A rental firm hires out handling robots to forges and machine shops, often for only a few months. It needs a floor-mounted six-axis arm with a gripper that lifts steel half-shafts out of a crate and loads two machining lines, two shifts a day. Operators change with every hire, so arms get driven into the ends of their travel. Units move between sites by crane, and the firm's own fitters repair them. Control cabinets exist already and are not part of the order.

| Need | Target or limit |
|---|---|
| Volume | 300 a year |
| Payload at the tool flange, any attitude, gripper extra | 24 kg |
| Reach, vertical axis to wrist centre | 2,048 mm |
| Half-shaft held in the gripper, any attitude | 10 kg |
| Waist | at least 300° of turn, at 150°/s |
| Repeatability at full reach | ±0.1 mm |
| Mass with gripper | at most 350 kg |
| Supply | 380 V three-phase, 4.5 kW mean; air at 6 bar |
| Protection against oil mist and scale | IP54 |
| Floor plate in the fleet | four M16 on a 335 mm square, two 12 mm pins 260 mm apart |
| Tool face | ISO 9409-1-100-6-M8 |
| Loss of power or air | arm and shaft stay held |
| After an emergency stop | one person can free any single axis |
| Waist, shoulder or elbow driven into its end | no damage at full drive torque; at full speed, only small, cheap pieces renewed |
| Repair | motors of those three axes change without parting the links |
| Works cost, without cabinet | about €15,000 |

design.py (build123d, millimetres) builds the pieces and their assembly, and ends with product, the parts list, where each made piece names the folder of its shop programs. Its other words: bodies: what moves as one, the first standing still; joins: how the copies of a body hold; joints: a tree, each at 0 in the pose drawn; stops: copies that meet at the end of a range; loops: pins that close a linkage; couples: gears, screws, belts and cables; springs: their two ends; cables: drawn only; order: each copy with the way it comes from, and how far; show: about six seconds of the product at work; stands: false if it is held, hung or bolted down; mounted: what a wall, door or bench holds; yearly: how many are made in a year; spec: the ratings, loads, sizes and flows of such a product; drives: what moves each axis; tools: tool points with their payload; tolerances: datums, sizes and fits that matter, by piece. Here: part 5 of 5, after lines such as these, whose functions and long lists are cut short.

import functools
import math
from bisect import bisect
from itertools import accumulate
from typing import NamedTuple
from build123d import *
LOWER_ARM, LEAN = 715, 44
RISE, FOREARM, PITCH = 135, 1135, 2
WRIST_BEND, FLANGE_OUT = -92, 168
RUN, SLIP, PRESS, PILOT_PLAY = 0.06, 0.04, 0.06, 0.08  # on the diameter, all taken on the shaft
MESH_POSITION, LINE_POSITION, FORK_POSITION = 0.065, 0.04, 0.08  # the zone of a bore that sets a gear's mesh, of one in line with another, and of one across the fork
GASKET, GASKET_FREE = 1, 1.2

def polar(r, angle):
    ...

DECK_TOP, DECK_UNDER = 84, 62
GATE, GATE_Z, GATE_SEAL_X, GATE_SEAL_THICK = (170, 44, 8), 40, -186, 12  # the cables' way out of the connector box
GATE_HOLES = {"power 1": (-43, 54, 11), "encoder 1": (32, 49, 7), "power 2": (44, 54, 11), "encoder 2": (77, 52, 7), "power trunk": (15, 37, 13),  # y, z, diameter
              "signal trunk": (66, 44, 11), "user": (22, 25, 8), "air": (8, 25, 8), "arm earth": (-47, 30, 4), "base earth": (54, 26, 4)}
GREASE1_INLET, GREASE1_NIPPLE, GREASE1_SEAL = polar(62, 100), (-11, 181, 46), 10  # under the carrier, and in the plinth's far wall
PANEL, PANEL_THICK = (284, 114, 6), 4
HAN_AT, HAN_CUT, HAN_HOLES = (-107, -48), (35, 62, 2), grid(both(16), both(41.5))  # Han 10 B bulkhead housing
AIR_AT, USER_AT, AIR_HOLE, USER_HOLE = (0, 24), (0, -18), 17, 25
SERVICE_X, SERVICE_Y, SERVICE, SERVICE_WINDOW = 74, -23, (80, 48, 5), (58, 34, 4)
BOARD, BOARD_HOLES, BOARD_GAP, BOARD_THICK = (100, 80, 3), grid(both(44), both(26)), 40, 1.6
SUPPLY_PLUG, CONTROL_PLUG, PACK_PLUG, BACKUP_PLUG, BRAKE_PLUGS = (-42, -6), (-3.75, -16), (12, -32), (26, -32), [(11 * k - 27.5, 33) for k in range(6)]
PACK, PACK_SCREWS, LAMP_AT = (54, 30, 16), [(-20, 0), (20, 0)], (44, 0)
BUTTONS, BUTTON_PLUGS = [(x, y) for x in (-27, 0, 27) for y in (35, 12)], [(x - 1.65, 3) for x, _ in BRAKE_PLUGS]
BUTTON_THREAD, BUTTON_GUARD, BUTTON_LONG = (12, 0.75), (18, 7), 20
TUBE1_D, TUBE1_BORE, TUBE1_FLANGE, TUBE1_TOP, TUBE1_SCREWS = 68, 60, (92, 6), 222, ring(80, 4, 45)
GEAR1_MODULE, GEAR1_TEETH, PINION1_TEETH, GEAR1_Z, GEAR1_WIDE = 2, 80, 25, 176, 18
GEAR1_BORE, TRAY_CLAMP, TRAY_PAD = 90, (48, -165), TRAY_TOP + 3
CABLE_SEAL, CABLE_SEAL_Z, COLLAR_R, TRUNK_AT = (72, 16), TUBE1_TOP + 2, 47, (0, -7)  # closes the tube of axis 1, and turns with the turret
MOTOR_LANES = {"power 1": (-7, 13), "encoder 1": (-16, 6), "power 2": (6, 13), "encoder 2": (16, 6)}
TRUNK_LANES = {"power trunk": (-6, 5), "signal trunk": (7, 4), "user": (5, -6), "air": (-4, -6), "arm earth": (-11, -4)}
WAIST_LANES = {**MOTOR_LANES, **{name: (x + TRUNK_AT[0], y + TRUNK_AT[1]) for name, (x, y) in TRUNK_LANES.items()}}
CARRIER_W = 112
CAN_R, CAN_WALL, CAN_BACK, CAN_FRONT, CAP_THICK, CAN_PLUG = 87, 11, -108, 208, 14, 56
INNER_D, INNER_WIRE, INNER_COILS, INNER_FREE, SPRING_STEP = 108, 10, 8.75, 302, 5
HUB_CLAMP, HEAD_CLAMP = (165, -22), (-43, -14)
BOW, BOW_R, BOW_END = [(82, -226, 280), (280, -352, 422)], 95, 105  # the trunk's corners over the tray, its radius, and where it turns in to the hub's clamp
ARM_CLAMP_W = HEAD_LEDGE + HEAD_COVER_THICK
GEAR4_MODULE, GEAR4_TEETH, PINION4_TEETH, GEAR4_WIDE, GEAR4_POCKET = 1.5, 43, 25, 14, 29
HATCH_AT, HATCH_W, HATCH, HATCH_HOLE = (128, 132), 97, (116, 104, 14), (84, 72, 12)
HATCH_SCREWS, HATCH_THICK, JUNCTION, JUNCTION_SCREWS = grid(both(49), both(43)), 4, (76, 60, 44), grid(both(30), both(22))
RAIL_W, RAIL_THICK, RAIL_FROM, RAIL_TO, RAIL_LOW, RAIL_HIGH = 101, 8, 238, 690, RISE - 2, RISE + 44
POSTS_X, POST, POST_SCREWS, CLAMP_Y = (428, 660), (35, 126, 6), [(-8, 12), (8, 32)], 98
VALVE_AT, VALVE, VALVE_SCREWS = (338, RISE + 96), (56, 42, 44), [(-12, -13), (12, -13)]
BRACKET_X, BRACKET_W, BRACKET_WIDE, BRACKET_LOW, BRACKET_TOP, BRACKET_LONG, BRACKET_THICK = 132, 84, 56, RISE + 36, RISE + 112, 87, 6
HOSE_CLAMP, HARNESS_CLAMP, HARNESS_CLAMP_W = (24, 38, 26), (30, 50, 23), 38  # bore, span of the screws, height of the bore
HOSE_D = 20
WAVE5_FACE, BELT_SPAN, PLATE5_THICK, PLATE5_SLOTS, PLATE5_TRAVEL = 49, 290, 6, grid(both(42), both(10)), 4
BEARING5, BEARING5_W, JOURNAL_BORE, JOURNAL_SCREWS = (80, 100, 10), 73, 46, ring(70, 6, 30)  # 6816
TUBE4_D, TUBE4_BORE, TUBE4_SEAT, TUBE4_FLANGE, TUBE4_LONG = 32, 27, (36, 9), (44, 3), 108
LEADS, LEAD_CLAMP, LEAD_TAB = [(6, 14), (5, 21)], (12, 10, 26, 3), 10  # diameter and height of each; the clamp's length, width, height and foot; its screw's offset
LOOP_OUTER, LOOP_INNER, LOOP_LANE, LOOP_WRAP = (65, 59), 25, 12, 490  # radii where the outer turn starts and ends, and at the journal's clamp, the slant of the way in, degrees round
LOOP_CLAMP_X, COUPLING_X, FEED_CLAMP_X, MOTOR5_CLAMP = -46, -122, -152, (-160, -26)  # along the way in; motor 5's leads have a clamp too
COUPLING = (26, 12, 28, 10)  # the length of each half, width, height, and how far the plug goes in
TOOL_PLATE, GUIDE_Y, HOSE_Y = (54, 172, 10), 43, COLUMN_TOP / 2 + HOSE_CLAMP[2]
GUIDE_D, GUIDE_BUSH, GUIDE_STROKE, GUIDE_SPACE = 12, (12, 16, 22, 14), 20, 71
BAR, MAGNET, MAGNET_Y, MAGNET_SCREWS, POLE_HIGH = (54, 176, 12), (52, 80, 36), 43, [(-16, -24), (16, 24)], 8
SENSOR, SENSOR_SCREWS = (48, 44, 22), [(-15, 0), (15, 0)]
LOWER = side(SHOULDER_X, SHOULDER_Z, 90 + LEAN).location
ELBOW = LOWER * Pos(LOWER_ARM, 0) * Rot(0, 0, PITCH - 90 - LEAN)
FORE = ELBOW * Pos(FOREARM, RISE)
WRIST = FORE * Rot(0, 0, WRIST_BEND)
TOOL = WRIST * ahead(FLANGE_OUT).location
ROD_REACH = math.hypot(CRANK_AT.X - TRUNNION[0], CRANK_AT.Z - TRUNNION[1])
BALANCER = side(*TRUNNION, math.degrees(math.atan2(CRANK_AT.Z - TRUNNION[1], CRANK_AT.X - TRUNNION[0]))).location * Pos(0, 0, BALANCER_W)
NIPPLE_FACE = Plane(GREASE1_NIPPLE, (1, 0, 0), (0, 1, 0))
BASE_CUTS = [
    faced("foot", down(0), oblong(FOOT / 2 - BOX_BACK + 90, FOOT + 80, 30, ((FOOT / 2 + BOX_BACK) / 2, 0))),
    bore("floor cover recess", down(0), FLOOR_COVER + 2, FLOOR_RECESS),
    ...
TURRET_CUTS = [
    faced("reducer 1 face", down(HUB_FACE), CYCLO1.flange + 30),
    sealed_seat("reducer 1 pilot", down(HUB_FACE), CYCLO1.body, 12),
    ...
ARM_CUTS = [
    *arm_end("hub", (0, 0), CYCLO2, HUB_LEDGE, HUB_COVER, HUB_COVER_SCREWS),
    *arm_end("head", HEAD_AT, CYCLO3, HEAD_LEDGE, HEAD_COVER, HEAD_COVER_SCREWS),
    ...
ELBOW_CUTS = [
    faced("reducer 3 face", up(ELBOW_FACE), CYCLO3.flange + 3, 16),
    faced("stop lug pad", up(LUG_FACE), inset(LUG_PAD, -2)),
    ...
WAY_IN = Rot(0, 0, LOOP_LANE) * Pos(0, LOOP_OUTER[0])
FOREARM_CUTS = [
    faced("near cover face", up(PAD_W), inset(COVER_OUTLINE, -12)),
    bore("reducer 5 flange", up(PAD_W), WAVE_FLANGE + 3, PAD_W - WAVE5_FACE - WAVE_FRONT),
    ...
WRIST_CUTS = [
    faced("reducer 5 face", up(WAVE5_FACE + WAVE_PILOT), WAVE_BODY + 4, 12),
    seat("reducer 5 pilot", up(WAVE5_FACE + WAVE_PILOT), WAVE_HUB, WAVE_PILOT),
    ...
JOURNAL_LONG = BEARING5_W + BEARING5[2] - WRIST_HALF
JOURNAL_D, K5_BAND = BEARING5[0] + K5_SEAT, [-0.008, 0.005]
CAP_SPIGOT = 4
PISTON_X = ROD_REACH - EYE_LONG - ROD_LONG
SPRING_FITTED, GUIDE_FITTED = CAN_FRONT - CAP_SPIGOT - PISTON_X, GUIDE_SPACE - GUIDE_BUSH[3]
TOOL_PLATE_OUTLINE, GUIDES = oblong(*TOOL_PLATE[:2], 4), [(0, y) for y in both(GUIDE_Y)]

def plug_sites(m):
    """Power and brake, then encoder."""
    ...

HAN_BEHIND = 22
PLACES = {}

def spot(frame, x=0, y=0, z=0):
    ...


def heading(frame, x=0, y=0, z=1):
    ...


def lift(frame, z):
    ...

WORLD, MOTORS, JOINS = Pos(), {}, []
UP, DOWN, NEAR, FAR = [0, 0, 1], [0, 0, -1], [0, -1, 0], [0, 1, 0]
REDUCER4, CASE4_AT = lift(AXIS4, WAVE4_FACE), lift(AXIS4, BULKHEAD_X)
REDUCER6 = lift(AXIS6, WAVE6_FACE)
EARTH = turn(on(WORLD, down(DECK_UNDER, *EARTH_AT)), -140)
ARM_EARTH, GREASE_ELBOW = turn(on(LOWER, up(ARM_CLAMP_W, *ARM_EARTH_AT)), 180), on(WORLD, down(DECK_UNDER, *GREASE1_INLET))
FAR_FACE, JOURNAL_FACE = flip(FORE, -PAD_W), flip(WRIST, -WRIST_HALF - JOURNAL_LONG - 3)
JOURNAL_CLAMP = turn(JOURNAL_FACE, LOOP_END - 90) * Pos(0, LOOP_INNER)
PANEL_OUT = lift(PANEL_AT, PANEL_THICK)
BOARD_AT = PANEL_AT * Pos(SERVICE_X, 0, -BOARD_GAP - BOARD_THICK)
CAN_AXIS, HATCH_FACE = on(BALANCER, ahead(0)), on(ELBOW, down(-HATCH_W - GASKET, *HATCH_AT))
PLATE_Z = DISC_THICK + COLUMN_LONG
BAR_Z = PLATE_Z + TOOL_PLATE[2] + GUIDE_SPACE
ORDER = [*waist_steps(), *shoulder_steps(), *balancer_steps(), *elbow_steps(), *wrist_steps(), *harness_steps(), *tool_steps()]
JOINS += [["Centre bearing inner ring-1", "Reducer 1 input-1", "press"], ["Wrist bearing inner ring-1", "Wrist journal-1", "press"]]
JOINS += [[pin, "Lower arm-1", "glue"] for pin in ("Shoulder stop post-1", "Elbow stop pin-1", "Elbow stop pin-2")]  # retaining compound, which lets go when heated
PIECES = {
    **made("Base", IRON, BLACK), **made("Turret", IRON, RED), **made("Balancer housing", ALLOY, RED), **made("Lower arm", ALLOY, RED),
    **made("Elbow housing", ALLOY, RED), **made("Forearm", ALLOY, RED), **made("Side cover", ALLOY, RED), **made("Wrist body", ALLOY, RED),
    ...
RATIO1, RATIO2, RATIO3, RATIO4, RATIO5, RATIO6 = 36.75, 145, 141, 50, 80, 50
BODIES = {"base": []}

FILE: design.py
for piece_name, places in PLACES.items():
    for number, (body_name, _) in enumerate(places, 1):
        BODIES.setdefault(body_name, []).append(f"{piece_name}-{number}")


def hinge(name, parent, moves, frame, span=None):
    return {"name": name, "type": "hinge", "on": parent, "moves": moves, "at": spot(frame), "axis": heading(frame), **({"range": span} if span else {})}


def geared(follows, drive, ratio, axis, part):
    return {"follows": follows, "drive": drive, "ratio": ratio, "between": [f"Reducer {axis} input-1", f"Reducer {axis} {part}-1"], "unit": True}


def drive(joint, axis, rated, peak, speed):
    return {"joint": joint, "by": MOTORS[axis][3], "rated": rated, "peak": peak, "speed": speed, "brake": True}


def held_close(cuts, datum, zones=()):
    """The drawing of a casting: A is the face of the seat named and B its bore; seats and dowel holes are H7, and those in line or in mesh have a position."""
    place = lambda cut, x, y, z: spot(cut.plane.location, x, y, z)
    main = next(cut for cut in cuts if cut.name == datum)
    return {"general": "ISO 2768-mK", "datums": [place(main, main.size / 2 + 2, 0, 0), place(main, main.size / 2, 0, -main.depth / 2)],
            "features": [{"at": place(cut, *p, -cut.depth / 2), "d": cut.size, "size": "H7", "ra": 1.6, **({"position": zones[cut.name]} if cut.name in zones else {})}
                         for cut in cuts if cut.kind in ("seat", "ream") for p in cut.points]}


def pressed_seat(d, z, size="js6"):
    """The drawing of a turned piece whose seat is finished closely, so that its interference outlasts the scatter."""
    return {"general": "ISO 2768-mK", "features": [{"at": [0, 0, z], "d": d, "size": size, "ra": 0.8}]}


# ---------------------------------------------------------------- harness
def cable(d, finish, *corners):
    """A cable along corners (body, point, widest bend), each rounded as widely as its legs allow."""
    legs = [b[1] - a[1] for a, b in zip(corners, corners[1:])]
    ways = [leg.normalized() for leg in legs]
    bends = [0, *(math.tan(math.radians(a.get_angle(b)) / 2) for a, b in zip(ways, ways[1:])), 0]
    through = [(*corners[0][:2], ways[0])]
    for k, (body, corner, widest) in enumerate(corners[1:-1], 1):
        back = bends[k] * min(widest, *(legs[j].length / (bends[j] + bends[j + 1] + 1e-6) for j in (k - 1, k)))
        through += [(body, corner - ways[k - 1] * back, ways[k - 1]), (body, corner + ways[k] * back, ways[k])]
    through.append((*corners[-1][:2], ways[-1]))
    kept = [b for a, b in zip([None, *through], through) if a is None or (b[1] - a[1]).length > 1]
    return {"d": d, "finish": finish, "through": [[body, [round(v, 2) for v in point], [round(v, 4) for v in way]] for body, point, way in kept]}


def via(body, frame, *points, r=1000):
    return [(body, (frame * Pos(*p)).position, r) for p in points]


def beside(corners, x, y):
    """The way of one cable in a bundle that starts plumb; it runs concentric with the bundle in each bend."""
    offset, shifted_way = Vector(x, y, 0), [(corners[0][0], corners[0][1] + (x, y, 0), corners[0][2])]
    for (_, start, _), (body, corner, r), (_, end, _) in zip(corners, corners[1:], [*corners[2:], (None, corners[-1][1] * 2 - corners[-2][1], 0)]):
        coming, going = (corner - start).normalized(), (end - corner).normalized()
        mitred = offset - coming * (offset.dot(coming + going) / coming.dot(coming + going))
        inward = going - coming * going.dot(coming)
        shifted_way.append((body, corner + mitred, r - offset.dot(inward) / max(inward.length, 1e-6)))
        offset = mitred - going * mitred.dot(going)
    return shifted_way


def into_plug(axis, which, straight):
    """The last two corners of a lead: 0 is power and brake, 1 the encoder."""
    m, body, frame, _ = MOTORS[axis]
    return via(body, frame * plug_sites(m)[which], (0, 1.1 * m.plug + straight, 0.75 * m.plug), (0, 1.1 * m.plug, 0.75 * m.plug))


def through_gate(name, pin):
    """From a contact of the panel through the gate seal."""
    start, (*gate, d) = (PANEL_OUT * Pos(pin[0], pin[1], -pin[2])).position, GATE_HOLES[name]
    return via("base", WORLD, start, start + (22, 0, 0), (GATE_SEAL_X - 24, *gate), (GATE_SEAL_X + 34, *gate), r=3.2 * d + 4)


# The nine lines come down the tube of axis 1 as one loose bundle, and lie in three quarters of a turn under the deck. The 950 to 1,100 between
# the two seals twist by 180 degrees a metre at most, and the loop gives the length that the outer lines then need.
BASE_LOOP = [*via("base", WORLD, (0, 0, TUBE1_TOP)), *via("base", WORLD, (0, 0, 7), r=48), *via("base", WORLD, (*polar(170, 60), 58), r=76),
             *via("base", WORLD, (146, 66, 36), (146, -146, GATE_Z), (-118, -146, GATE_Z), (-118, 45, GATE_Z), r=110)]


def from_panel(name, pin):
    """On round the loop under the deck, to the foot of the tube of axis 1."""
    _, *loop, (_, end, _) = beside(BASE_LOOP, *WAIST_LANES[name])
    return [*through_gate(name, pin)[:-1], *via("base", WORLD, (end.X, *GATE_HOLES[name][:2]), r=end.X - GATE_SEAL_X - GATE_SEAL_THICK), *loop[::-1]]


def to_motor(name, pin, top, *points):
    return [*from_panel(name, pin), *via("turret", WORLD, (*MOTOR_LANES[name], top), r=36), *via("turret", WORLD, *points)]


CLAMP_AT = (BRACKET_TOP + HARNESS_CLAMP[2], HARNESS_CLAMP_W)
# Between the tray's clamp and the hub's the trunk bows out past axis 2: 490 long, where the longest way in the shoulder's range is 435.
# It rises inside the near cheek before it turns out, so that its sleeve of 30 stays 12 or more clear of cheek, hub and crank pin.
TRUNK = [*via("base", WORLD, (*TRUNK_AT, 27)), *via("turret", WORLD, (*TRUNK_AT, 400), *((TRAY_CLAMP[0], y, TRAY_PAD + HARNESS_CLAMP[2]) for y in (-130, -223)), r=49),
         *via("turret", WORLD, *BOW, r=BOW_R),
         *via("lower arm", LOWER, *((u, v, ARM_CLAMP_W + HARNESS_CLAMP[2]) for u, v in ((BOW_END, HUB_CLAMP[1]), (300, HUB_CLAMP[1]), (560, HEAD_CLAMP[1]), (712, HEAD_CLAMP[1]))), r=55),
         *via("lower arm", LOWER, (800, 40, 268)),
         *via("elbow", ELBOW, (-150, 130, 250), (-40, 235, 120), (60, *CLAMP_AT), (205, *CLAMP_AT))]


def trunk(name, pin, corners=None):
    """On to the elbow: past the hub, through the lower arm and in a loop round its head."""
    return [*from_panel(name, pin), *beside(TRUNK, *TRUNK_LANES[name])[1:corners]]


BOX_W = -HATCH_W - GASKET - HATCH_THICK


def to_junction(x, reach):
    return via("elbow", ELBOW, (reach, 268, -50), (x, 250, BOX_W - 22), (x, HATCH_AT[1] + JUNCTION[1] / 2, BOX_W - 22))


def to_valve(y, w):
    return via("elbow", ELBOW, (270, y, w), (VALVE_AT[0] - VALVE[0] / 2, y, w))


def from_junction(x, y, *points):
    return via("elbow", ELBOW, (x, y, BOX_W), *points)


def through_axis4(x, y, lane, far):
    """From the junction box through the tube of axis 4, and on to far along the forearm."""
    return [*from_junction(x, y), *via("elbow", ELBOW, (x, RISE + lane[0], lane[1]), r=30), *via("forearm", FORE, (far, *lane), r=100)]


def past_motor5(which, way):
    """Over or under motor 5, and toward the far window."""
    return via("forearm", FORE, *((x - 6 * which, way * y, w - 10 * which) for x, y, w in ((-360, 38, -2), (-248, 38, -2), (-222, 16, -52))), r=40)


def to_motor5(which):
    """Out through the window and a clamp, and back in to the plug."""
    (x, y), z, back = MOTOR5_CLAMP, LEADS[which][1], MOTOR5_CLAMP[1] + 38
    return [*past_motor5(which, 1), *via("forearm", FAR_FACE, (x - 36 - 5 * which, y + 8, z), (x - 14, y, z), (x + 28, y, z), (x + 28, back, z)),
            *via("forearm", FAR_FACE, (x - 36 - 16 * which, back, z), r=24), *into_plug(5, which, 30 + 4 * which)]


def to_coupling(which):
    """Out through the window and a clamp."""
    z = LEADS[which][1]
    return [*past_motor5(which, -1), *via("forearm", FAR_FACE * WAY_IN, (FEED_CLAMP_X - 46 - 5 * which, 0, z), (COUPLING_X - COUPLING[0] / 2, 0, z), r=30)]


def wound(centre, radii, start, sweep, z):
    """The corners of a clockwise arc or spiral, between tangents at these radii."""
    step = math.radians(sweep / (len(radii) - 1))
    return [tuple(Vector(*centre, z) + Vector(a, (a * math.cos(step) - b) / math.sin(step)).rotate(Axis.Z, start - math.degrees(k * step))) for k, (a, b) in enumerate(zip(radii, radii[1:]))]


def to_motor6(which):
    """The tail of a lead: from the coupling through a clamp, round axis 5 to the journal's clamp, and in through the journal to the plug."""
    (d, z), plug, half, last = LEADS[which], into_plug(6, which, 0)[1], LEAD_CLAMP[0] / 2, (LOOP_OUTER[1] + LOOP_INNER) / 2
    r, (x, y, _) = 3 * d + 1, Plane(WRIST).to_local_coords(plug[1])
    return [*via("forearm", FAR_FACE * WAY_IN, (COUPLING_X + 1.5 * COUPLING[0], 0, z)), *via("forearm", FAR_FACE, *wound((0, 0), [LOOP_OUTER[0]] * 4 + [LOOP_OUTER[1]], 90 + LOOP_LANE, LOOP_WRAP - 180, z)),
            *via("wrist", JOURNAL_CLAMP, *wound((-half, -last), [last] * 4, 270, 180, z), r=last),
            *via("wrist", JOURNAL_CLAMP, *wound((half, -r), [r] * 3, 90, 180, z), (half - r, -2 * r, z), (half - r, -2 * r, -48 + 3 * which), r=r), *via("wrist", WRIST, (x, y, -38), r=r), plug]


def from_gland(x, y, *points):
    return [*via("flange", TOOL, (x, HOSE_Y + y, PLATE_Z), (x, HOSE_Y + y, PLATE_Z + 26)), *via("gripper", lift(TOOL, BAR_Z), *points)]


def from_board(plug, *points):
    return via("base", BOARD_AT, (*plug, 4), (*plug, points[0][2]), *points)


def to_panel(x, y):
    return via("base", PANEL_OUT, (x, y, -HAN_BEHIND - 32), (x, y, -HAN_BEHIND))


POWER, SIGNAL, SLEEVED, AIR, CONDUIT, EARTHED = "#26272b rubber", "#3a3d42 rubber", "#6c7075 rubber", "#50555c rubber", "black rubber", "#7fae2e rubber"
CLAMP_W = RAIL_W + RAIL_THICK - HOSE_CLAMP[2]
PACK_OVER_BOARD = BOARD_THICK + BOARD_GAP + PANEL_THICK + GASKET - PACK[2]
# The controller, its six drivers and the two-channel stop circuit stand in a cabinet of their own; the cables end at the base's panel.
# A stop is of category 1: the drivers brake the arm, then torque, the brakes' 24 V and their six signals go off together, and the brakes close by their
# springs; a suppressor of 33 V ends each coil's current within 30 ms. In a power cut the shoulder's brake alone, 2,900 N m, stops it within 41 degrees.
# To free an axis by hand, a key switch in the cabinet feeds the buttons and the coils by a core of its own, which no stop cuts: key and button give that
# one brake its 0.35 to 0.89 A. The key pulls in a relay on the board, which changes the coils over to that core; without the key the buttons are dead.
# Earth:   from the motor connector to the base's own screw and to the lower arm's, and in each power lead to the motor, and so to the link that carries it.
# Rails:   380 V three-phase, 4.5 kVA: the cabinet's drivers, through the motor connector (40 A a contact for axes 1 to 3, 10 A for 4 to 6), fused there.
#          24 V, 4 A: the cabinet's stop circuit, or its key switch, through the signal connector to the brake release board (each fused at 5 A), and from it to each brake.
#          5 V, 0.15 A each: from each driver to its encoder.   3.6 V, 0.3 mA: the backup pack, through the board to the encoders.
#          24 V, 1 A and 17 cores: the user socket, to the valve box.   Air, 6 bar: the inlet, to the valve box.
# Axis 1:  driver 1, 25 A peak, power lead 4 x 2.5 + brake pair (0.9 A); encoder 1 by its own screened lead.
# Axis 2:  driver 2, 25 A peak, power lead 4 x 2.5 + brake pair (0.9 A); encoder 2 by its own screened lead.
# Axis 3:  driver 3, 18 A peak, 4 x 1.5 + brake pair (0.8 A) in the power trunk, and from the junction box by its lead; encoder 3 by the signal trunk and its lead.
# Axes 4, 5, 6: drivers 4 to 6, 8, 8 and 5 A peak, 4 x 0.75 + brake pair (0.35 A) each in the power trunk, and from the junction box by their leads; encoders likewise by the signal trunk.
# Tool:    the valve (1 W) and the part sensor (input 1) by the user trunk; the conduit takes the sensor's lead and both magnets' air to the gripper.
#          The magnets hold without air or current; the valve lets air in to release them. Their teeth leave 1,800 of their 2,000 N, and grip with a friction
#          of 0.4 in the vee: 830 N along the shaft. 24 kg ask 353 N at 0.5 g with the tool level, and up to 550 N when the waist's brake closes in a power cut.
# The conduit is as long as the loading work needs. Axes 4 and 6 would wind it up at their ends, so the controller limits them while it is fitted.
CABLES = [
    cable(11, POWER, *to_motor("power 1", (-96, 7, HAN_BEHIND), 300, (8, 60, 350)), *into_plug(1, 0, 70)),
    cable(7, SIGNAL, *to_motor("encoder 1", (-60, 26, HAN_BEHIND), 270, (-22, 50, 370)), *into_plug(1, 1, 60)),
    cable(11, POWER, *to_motor("power 2", (-114, 14, HAN_BEHIND), 282, (44, 120, 276)), *into_plug(2, 0, 66)),
    cable(7, SIGNAL, *to_motor("encoder 2", (-60, -9, HAN_BEHIND), 292, (52, 130, 252)), *into_plug(2, 1, 100)),
    cable(13, SLEEVED, *trunk("power trunk", (-100, -23, HAN_BEHIND)), *to_junction(116, 204)),
    cable(11, SLEEVED, *trunk("signal trunk", (-48, -5, HAN_BEHIND)), *to_junction(142, 228)),
    cable(8, SLEEVED, *trunk("user", (*USER_AT, 16)), *to_valve(VALVE_AT[1] - 8, RAIL_W - 22)),
    cable(8, AIR, *trunk("air", (*AIR_AT, 16)), *to_valve(VALVE_AT[1] + 8, RAIL_W - 22)),
    cable(4, EARTHED, *trunk("arm earth", (-92, -11, HAN_BEHIND), 7), *via("lower arm", LOWER, (198, -16, 198), (198, -44, 222), (95, -54, 206), r=14), *via("lower arm", ARM_EARTH, (9, 0, 12))),
    cable(8, AIR, *via("base", NIPPLE_FACE.location, (0, 0, -24)), *via("base", GREASE_ELBOW, (0, -14, DECK_UNDER - GREASE1_NIPPLE[2]))),  # the grease hose of axis 1
    cable(9, POWER, *via("elbow", ELBOW, (HATCH_AT[0] - JUNCTION[0] / 2, 118, BOX_W - 11), (66, 118, BOX_W - 11)), *into_plug(3, 0, 24)),
    cable(6, SIGNAL, *via("elbow", ELBOW, (HATCH_AT[0] - JUNCTION[0] / 2, 140, BOX_W - 34), (66, 140, BOX_W - 34)), *into_plug(3, 1, 22)),
    cable(6, POWER, *from_junction(112, 122, (112, 122, -66)), *into_plug(4, 0, 30)),
    cable(5, SIGNAL, *from_junction(112, 134, (112, 134, -60)), *into_plug(4, 1, 24)),
    # these four are torsion cable, and take the twist of axis 4 in the metre between the junction box and their clamps under the far cover
    cable(6, POWER, *through_axis4(128, 140, (5, 5), -450), *to_motor5(0)),
    cable(5, SIGNAL, *through_axis4(142, 140, (5, -5), -450), *to_motor5(1)),
    cable(6, POWER, *through_axis4(128, 124, (-5, 5), -450), *to_coupling(0)),
    cable(5, SIGNAL, *through_axis4(142, 124, (-5, -5), -450), *to_coupling(1)),
    # between their clamps motor 6's tails are 530 long; over the range of axis 5 they wind from 457 to 707 degrees, and their mean radius from 61 to 40
    cable(6, POWER, *to_motor6(0)),
    cable(5, SIGNAL, *to_motor6(1)),
    cable(HOSE_D, CONDUIT, *via("elbow", ELBOW, (VALVE_AT[0] + VALVE[0] / 2, RAIL_LOW + CLAMP_Y, CLAMP_W), (756, RAIL_LOW + CLAMP_Y, CLAMP_W), r=70),
          *via("elbow", ELBOW, (736, 70, 140), (730, -160, 175), (855, -335, 180), (990, -285, 175)),
          *via("flange", TOOL, (-58, 166, 5), (0, HOSE_Y - 1, 5), r=61), *via("flange", TOOL, (0, HOSE_Y, PLATE_Z - 10))),
    cable(4, CONDUIT, *from_gland(0, 4, (0, 104, -34), (0, BAR[1] / 2 + SENSOR[2] / 2, -16), (0, BAR[1] / 2 + SENSOR[2] / 2, 0))),
    cable(4, AIR, *from_gland(-3, -2, (-44, 66, -20), (-48, 56, BAR[2] + 16), (-MAGNET[0] / 2, 56, BAR[2] + 16))),

    cable(4, AIR, *from_gland(3, -2, (-36, 84, -36), (-48, -20, -16), (-48, -30, BAR[2] + 16), (-MAGNET[0] / 2, -30, BAR[2] + 16))),
    cable(4, EARTHED, *through_gate("base earth", (-99, -1, HAN_BEHIND)), *via("base", EARTH, (9, 0, 38), (9, 0, 12), r=22)),
    # the board's leads: its 24 V with the key's core, the controller's brake signals, the backup feed of the encoders, the six brake pairs, and the buttons
    cable(5, POWER, *from_board(SUPPLY_PLUG, (-72, 5, 20), (-86, 5, -28)), *to_panel(HAN_AT[1] + 8, 2)),
    cable(4, SIGNAL, *from_board(CONTROL_PLUG, (-46, -14, 20), (-66, -4, -6), (-84, -4, -24)), *to_panel(HAN_AT[1] + 8, -6)),
    cable(4, SIGNAL, *from_board(BACKUP_PLUG, (-30, -38, 20), (-62, -40, 16), (-80, -34, -24)), *to_panel(HAN_AT[1] - 8, -22)),
    *[cable(2.5, POWER, *from_board(plug, (-66, 34 + 2.8 * (k % 3), 21.6 - 2.8 * (k // 3)), (-90, 34 + 2.8 * (k % 3), -12 - 2.8 * (k // 3))),
            *to_panel(HAN_AT[0] + 4 * (k % 3), 22 + 4 * (k // 3))) for k, plug in enumerate(BRAKE_PLUGS[::-1])],
    *[cable(2, SIGNAL, *via("base", BOARD_AT, (*plug, 4), (*plug, 12), (*button, 17)), *via("base", PANEL_OUT, (SERVICE_X + button[0], button[1], -BUTTON_LONG))) for plug, button in zip(BUTTON_PLUGS, BUTTONS)],
    # the pack comes out on its cover; its lead lies in a loop of 130, and is unplugged through the window
    *[cable(1.5, finish, *via("base", BOARD_AT * Pos(x + 1.25, x), (*PACK_PLUG, 4), (*PACK_PLUG, 16), (-24, -32, 17), (-24, -14, 19), (24, -12, 21), (24, -26, 22), (-8, -24, 23), (-8, -24, PACK_OVER_BOARD)))
      for x, finish in ((-1.25, "red rubber"), (1.25, "black rubber"))],
]

product = {
    "name": "Six-axis industrial robot arm with spring balancer and magnet gripper",
    "yearly": 300,
    "pieces": PIECES,
    "bodies": BODIES,
    "joins": JOINS,
    # Axes 1 to 3 meet a buffer 1.5 to 4.5 degrees past each end of their range. Axes 4 to 6 have no stop; the controller ends their range.
    "joints": [
        hinge("waist", "base", "turret", lift(WORLD, DECK_TOP + 30), [-170, 170]),
        hinge("shoulder", "turret", "lower arm", lift(LOWER, CARRIER_W - 40), [-85 - LEAN, 60 - LEAN]),
        hinge("elbow", "lower arm", "elbow", lift(ELBOW, CARRIER_W - 36), [-40, 180]),
        hinge("forearm roll", "elbow", "forearm", lift(REDUCER4, -16), [-200, 200]),
        hinge("wrist bend", "forearm", "wrist", FORE, [-125 - WRIST_BEND, 125 - WRIST_BEND]),
        hinge("flange roll", "wrist", "flange", lift(REDUCER6, -14), [-360, 360]),
        hinge("centre gear", "turret", "centre gear", lift(WORLD, GEAR1_Z)),
        hinge("gear 4", "elbow", "gear 4", lift(REDUCER4, -44)),
        hinge("pulley 5", "forearm", "pulley 5", lift(FORE, WAVE5_FACE + 36)),
        *[hinge(f"rotor {axis}", body, f"rotor {axis}", lift(frame, -m.stator / 2)) for axis, (m, body, frame, _) in sorted(MOTORS.items())],
        hinge("balancer", "turret", "balancer", BALANCER, [-4, 35]),
        {"name": "balancer rod", "type": "slide", "on": "balancer", "moves": "balancer rod", "at": spot(CAN_AXIS, z=CAN_FRONT), "axis": heading(CAN_AXIS), "range": [-82, 42]},
        {"name": "compliance", "type": "slide", "on": "flange", "moves": "gripper", "at": spot(TOOL, z=PLATE_Z), "axis": heading(TOOL, z=-1), "range": [0, GUIDE_STROKE]},
    ],
    "loops": [{"between": ["balancer rod", "lower arm"], "at": spot(BALANCER, ROD_REACH), "axis": NEAR}],
    "stops": [{"joint": "compliance", "at": 0, "between": ["Guide washer-1", "Guide plate-1"]}, {"joint": "compliance", "at": GUIDE_STROKE, "between": ["Guide rod-1", "Guide bush-2"]}],
    "couples": [
        geared("centre gear", "waist", -RATIO1, 1, "case"),
        {"follows": "rotor 1", "drive": "centre gear", "ratio": GEAR1_TEETH / PINION1_TEETH, "between": ["Waist pinion-1", "Centre gear-1"]},
        geared("rotor 2", "shoulder", RATIO2, 2, "carrier"),
        geared("rotor 3", "elbow", -RATIO3, 3, "carrier"),
        geared("gear 4", "forearm roll", -RATIO4, 4, "output"),
        {"follows": "rotor 4", "drive": "gear 4", "ratio": -GEAR4_TEETH / PINION4_TEETH, "between": ["Forearm pinion-1", "Forearm gear-1"]},
        geared("pulley 5", "wrist bend", -RATIO5, 5, "output"),
        {"follows": "rotor 5", "drive": "pulley 5", "between": ["Pulley-1", "Pulley-2"], "belt": "Toothed belt-1"},
        geared("rotor 6", "flange roll", -RATIO6, 6, "output"),
    ],
    "springs": [
        {"copy": "Balancer spring-1", "from": ["balancer rod", spot(CAN_AXIS, z=PISTON_X)], "to": ["balancer", spot(CAN_AXIS, z=CAN_FRONT - CAP_SPIGOT)]},
        {"copy": "Inner balancer spring-1", "from": ["balancer rod", spot(CAN_AXIS, z=PISTON_X + SPRING_STEP)], "to": ["balancer", spot(CAN_AXIS, z=CAN_FRONT - CAP_SPIGOT - SPRING_STEP)]},
        *[{"copy": f"Guide spring-{k}", "from": ["gripper", spot(TOOL, x, -y, BAR_Z)], "to": ["flange", spot(TOOL, x, -y, BAR_Z - GUIDE_FITTED)]} for k, (x, y) in enumerate(GUIDES, 1)],
    ],
    # Rated: the motor's torque, the ratio, and 0.74 to 0.85 for losses; on axis 4, 1 of the 3.3 N m at the reducer's input goes in drag.
    # Peak: what the reducer bears, or three times rated. Reducer 1 bears a tilting moment of 3,920 N m, against 1,750 at rest.
    # Weight and payload ask up to 1,420 N m of the shoulder; the balancer gives up to 710, and leaves the drive 980 at most.
    "drives": [
        drive("waist", 1, 920, 2450, 197), drive("shoulder", 2, 1200, 3060, 190), drive("elbow", 3, 720, 1960, 210),
        drive("forearm roll", 4, 113, 339, 410), drive("wrist bend", 5, 113, 178, 410), drive("flange roll", 6, 47, 127, 600),
    ],
    # The rated 24 kg act at the flange, in any attitude; the gripper's own 5 kg count besides. Further out the wrist's load diagram holds: axes 4 and 5
    # are asked no more than 113 N m at rest, nor in motion more than the 160 of the weaker brake. For a part in the vees, 486 from the wrist centre and
    # moved at 0.5 g, that is 24 kg up to 40 degrees from plumb (88 and 157 N m), and 17 kg in any attitude (104 and 156). The half-shafts weigh
    # about 10 kg (70 and 105). The controller is given each load, and refuses a move beyond the diagram.
    "tools": [{"on": "Tool flange-1", "at": spot(TOOL), "payload_kg": 24}],
    "tolerances": {"Base": held_close(BASE_CUTS, "carrier pilot"), "Lower arm": held_close(ARM_CUTS, "hub carrier pilot"),
                   "Turret": held_close(TURRET_CUTS, "reducer 1 pilot", {"centre gear bearing": MESH_POSITION, "motor 1 pilot": MESH_POSITION,
                                                                         "reducer 2 pilot": LINE_POSITION, "motor 2 pilot": LINE_POSITION}),
                   "Elbow housing": held_close(ELBOW_CUTS, "reducer 3 pilot", {"motor 3 pilot": LINE_POSITION}), "together": [["Elbow housing", "Elbow stop lug"]],
                   "Forearm": held_close(FOREARM_CUTS, "reducer 5 pilot", {"support bearing": FORK_POSITION}),
                   "Wrist body": held_close(WRIST_CUTS, "reducer 5 pilot", {"journal pilot": LINE_POSITION}),
                   "Wrist journal": pressed_seat(JOURNAL_D, JOURNAL_LONG - BEARING5[2] / 2, K5_BAND), "Forearm cable tube": pressed_seat(TUBE4_SEAT[0] + PRESS, -TUBE4_SEAT[1] / 2)},
    "cables": CABLES,
    "order": ORDER,
    "show": [
        {"move": {"shoulder": -62, "elbow": 34, "wrist bend": 28}, "seconds": 1.4},
        {"move": {"compliance": 14}, "seconds": 0.3},
        {"move": {"shoulder": -20, "elbow": 22, "wrist bend": -2, "compliance": 0}, "seconds": 0.9},
        {"move": {"waist": 100, "shoulder": -78, "elbow": 58, "forearm roll": 45, "wrist bend": 60, "flange roll": 90}, "seconds": 1.7},
        {"move": {"waist": 0, "shoulder": 0, "elbow": 0, "forearm roll": 0, "wrist bend": 0, "flange roll": 0}, "seconds": 1.7},
    ],
    "stands": False,
    "mounted": ["Base-1"],
    "spec": {"grams": 305000, "volts": 380, "watts": 4500, "ip": 54},
}
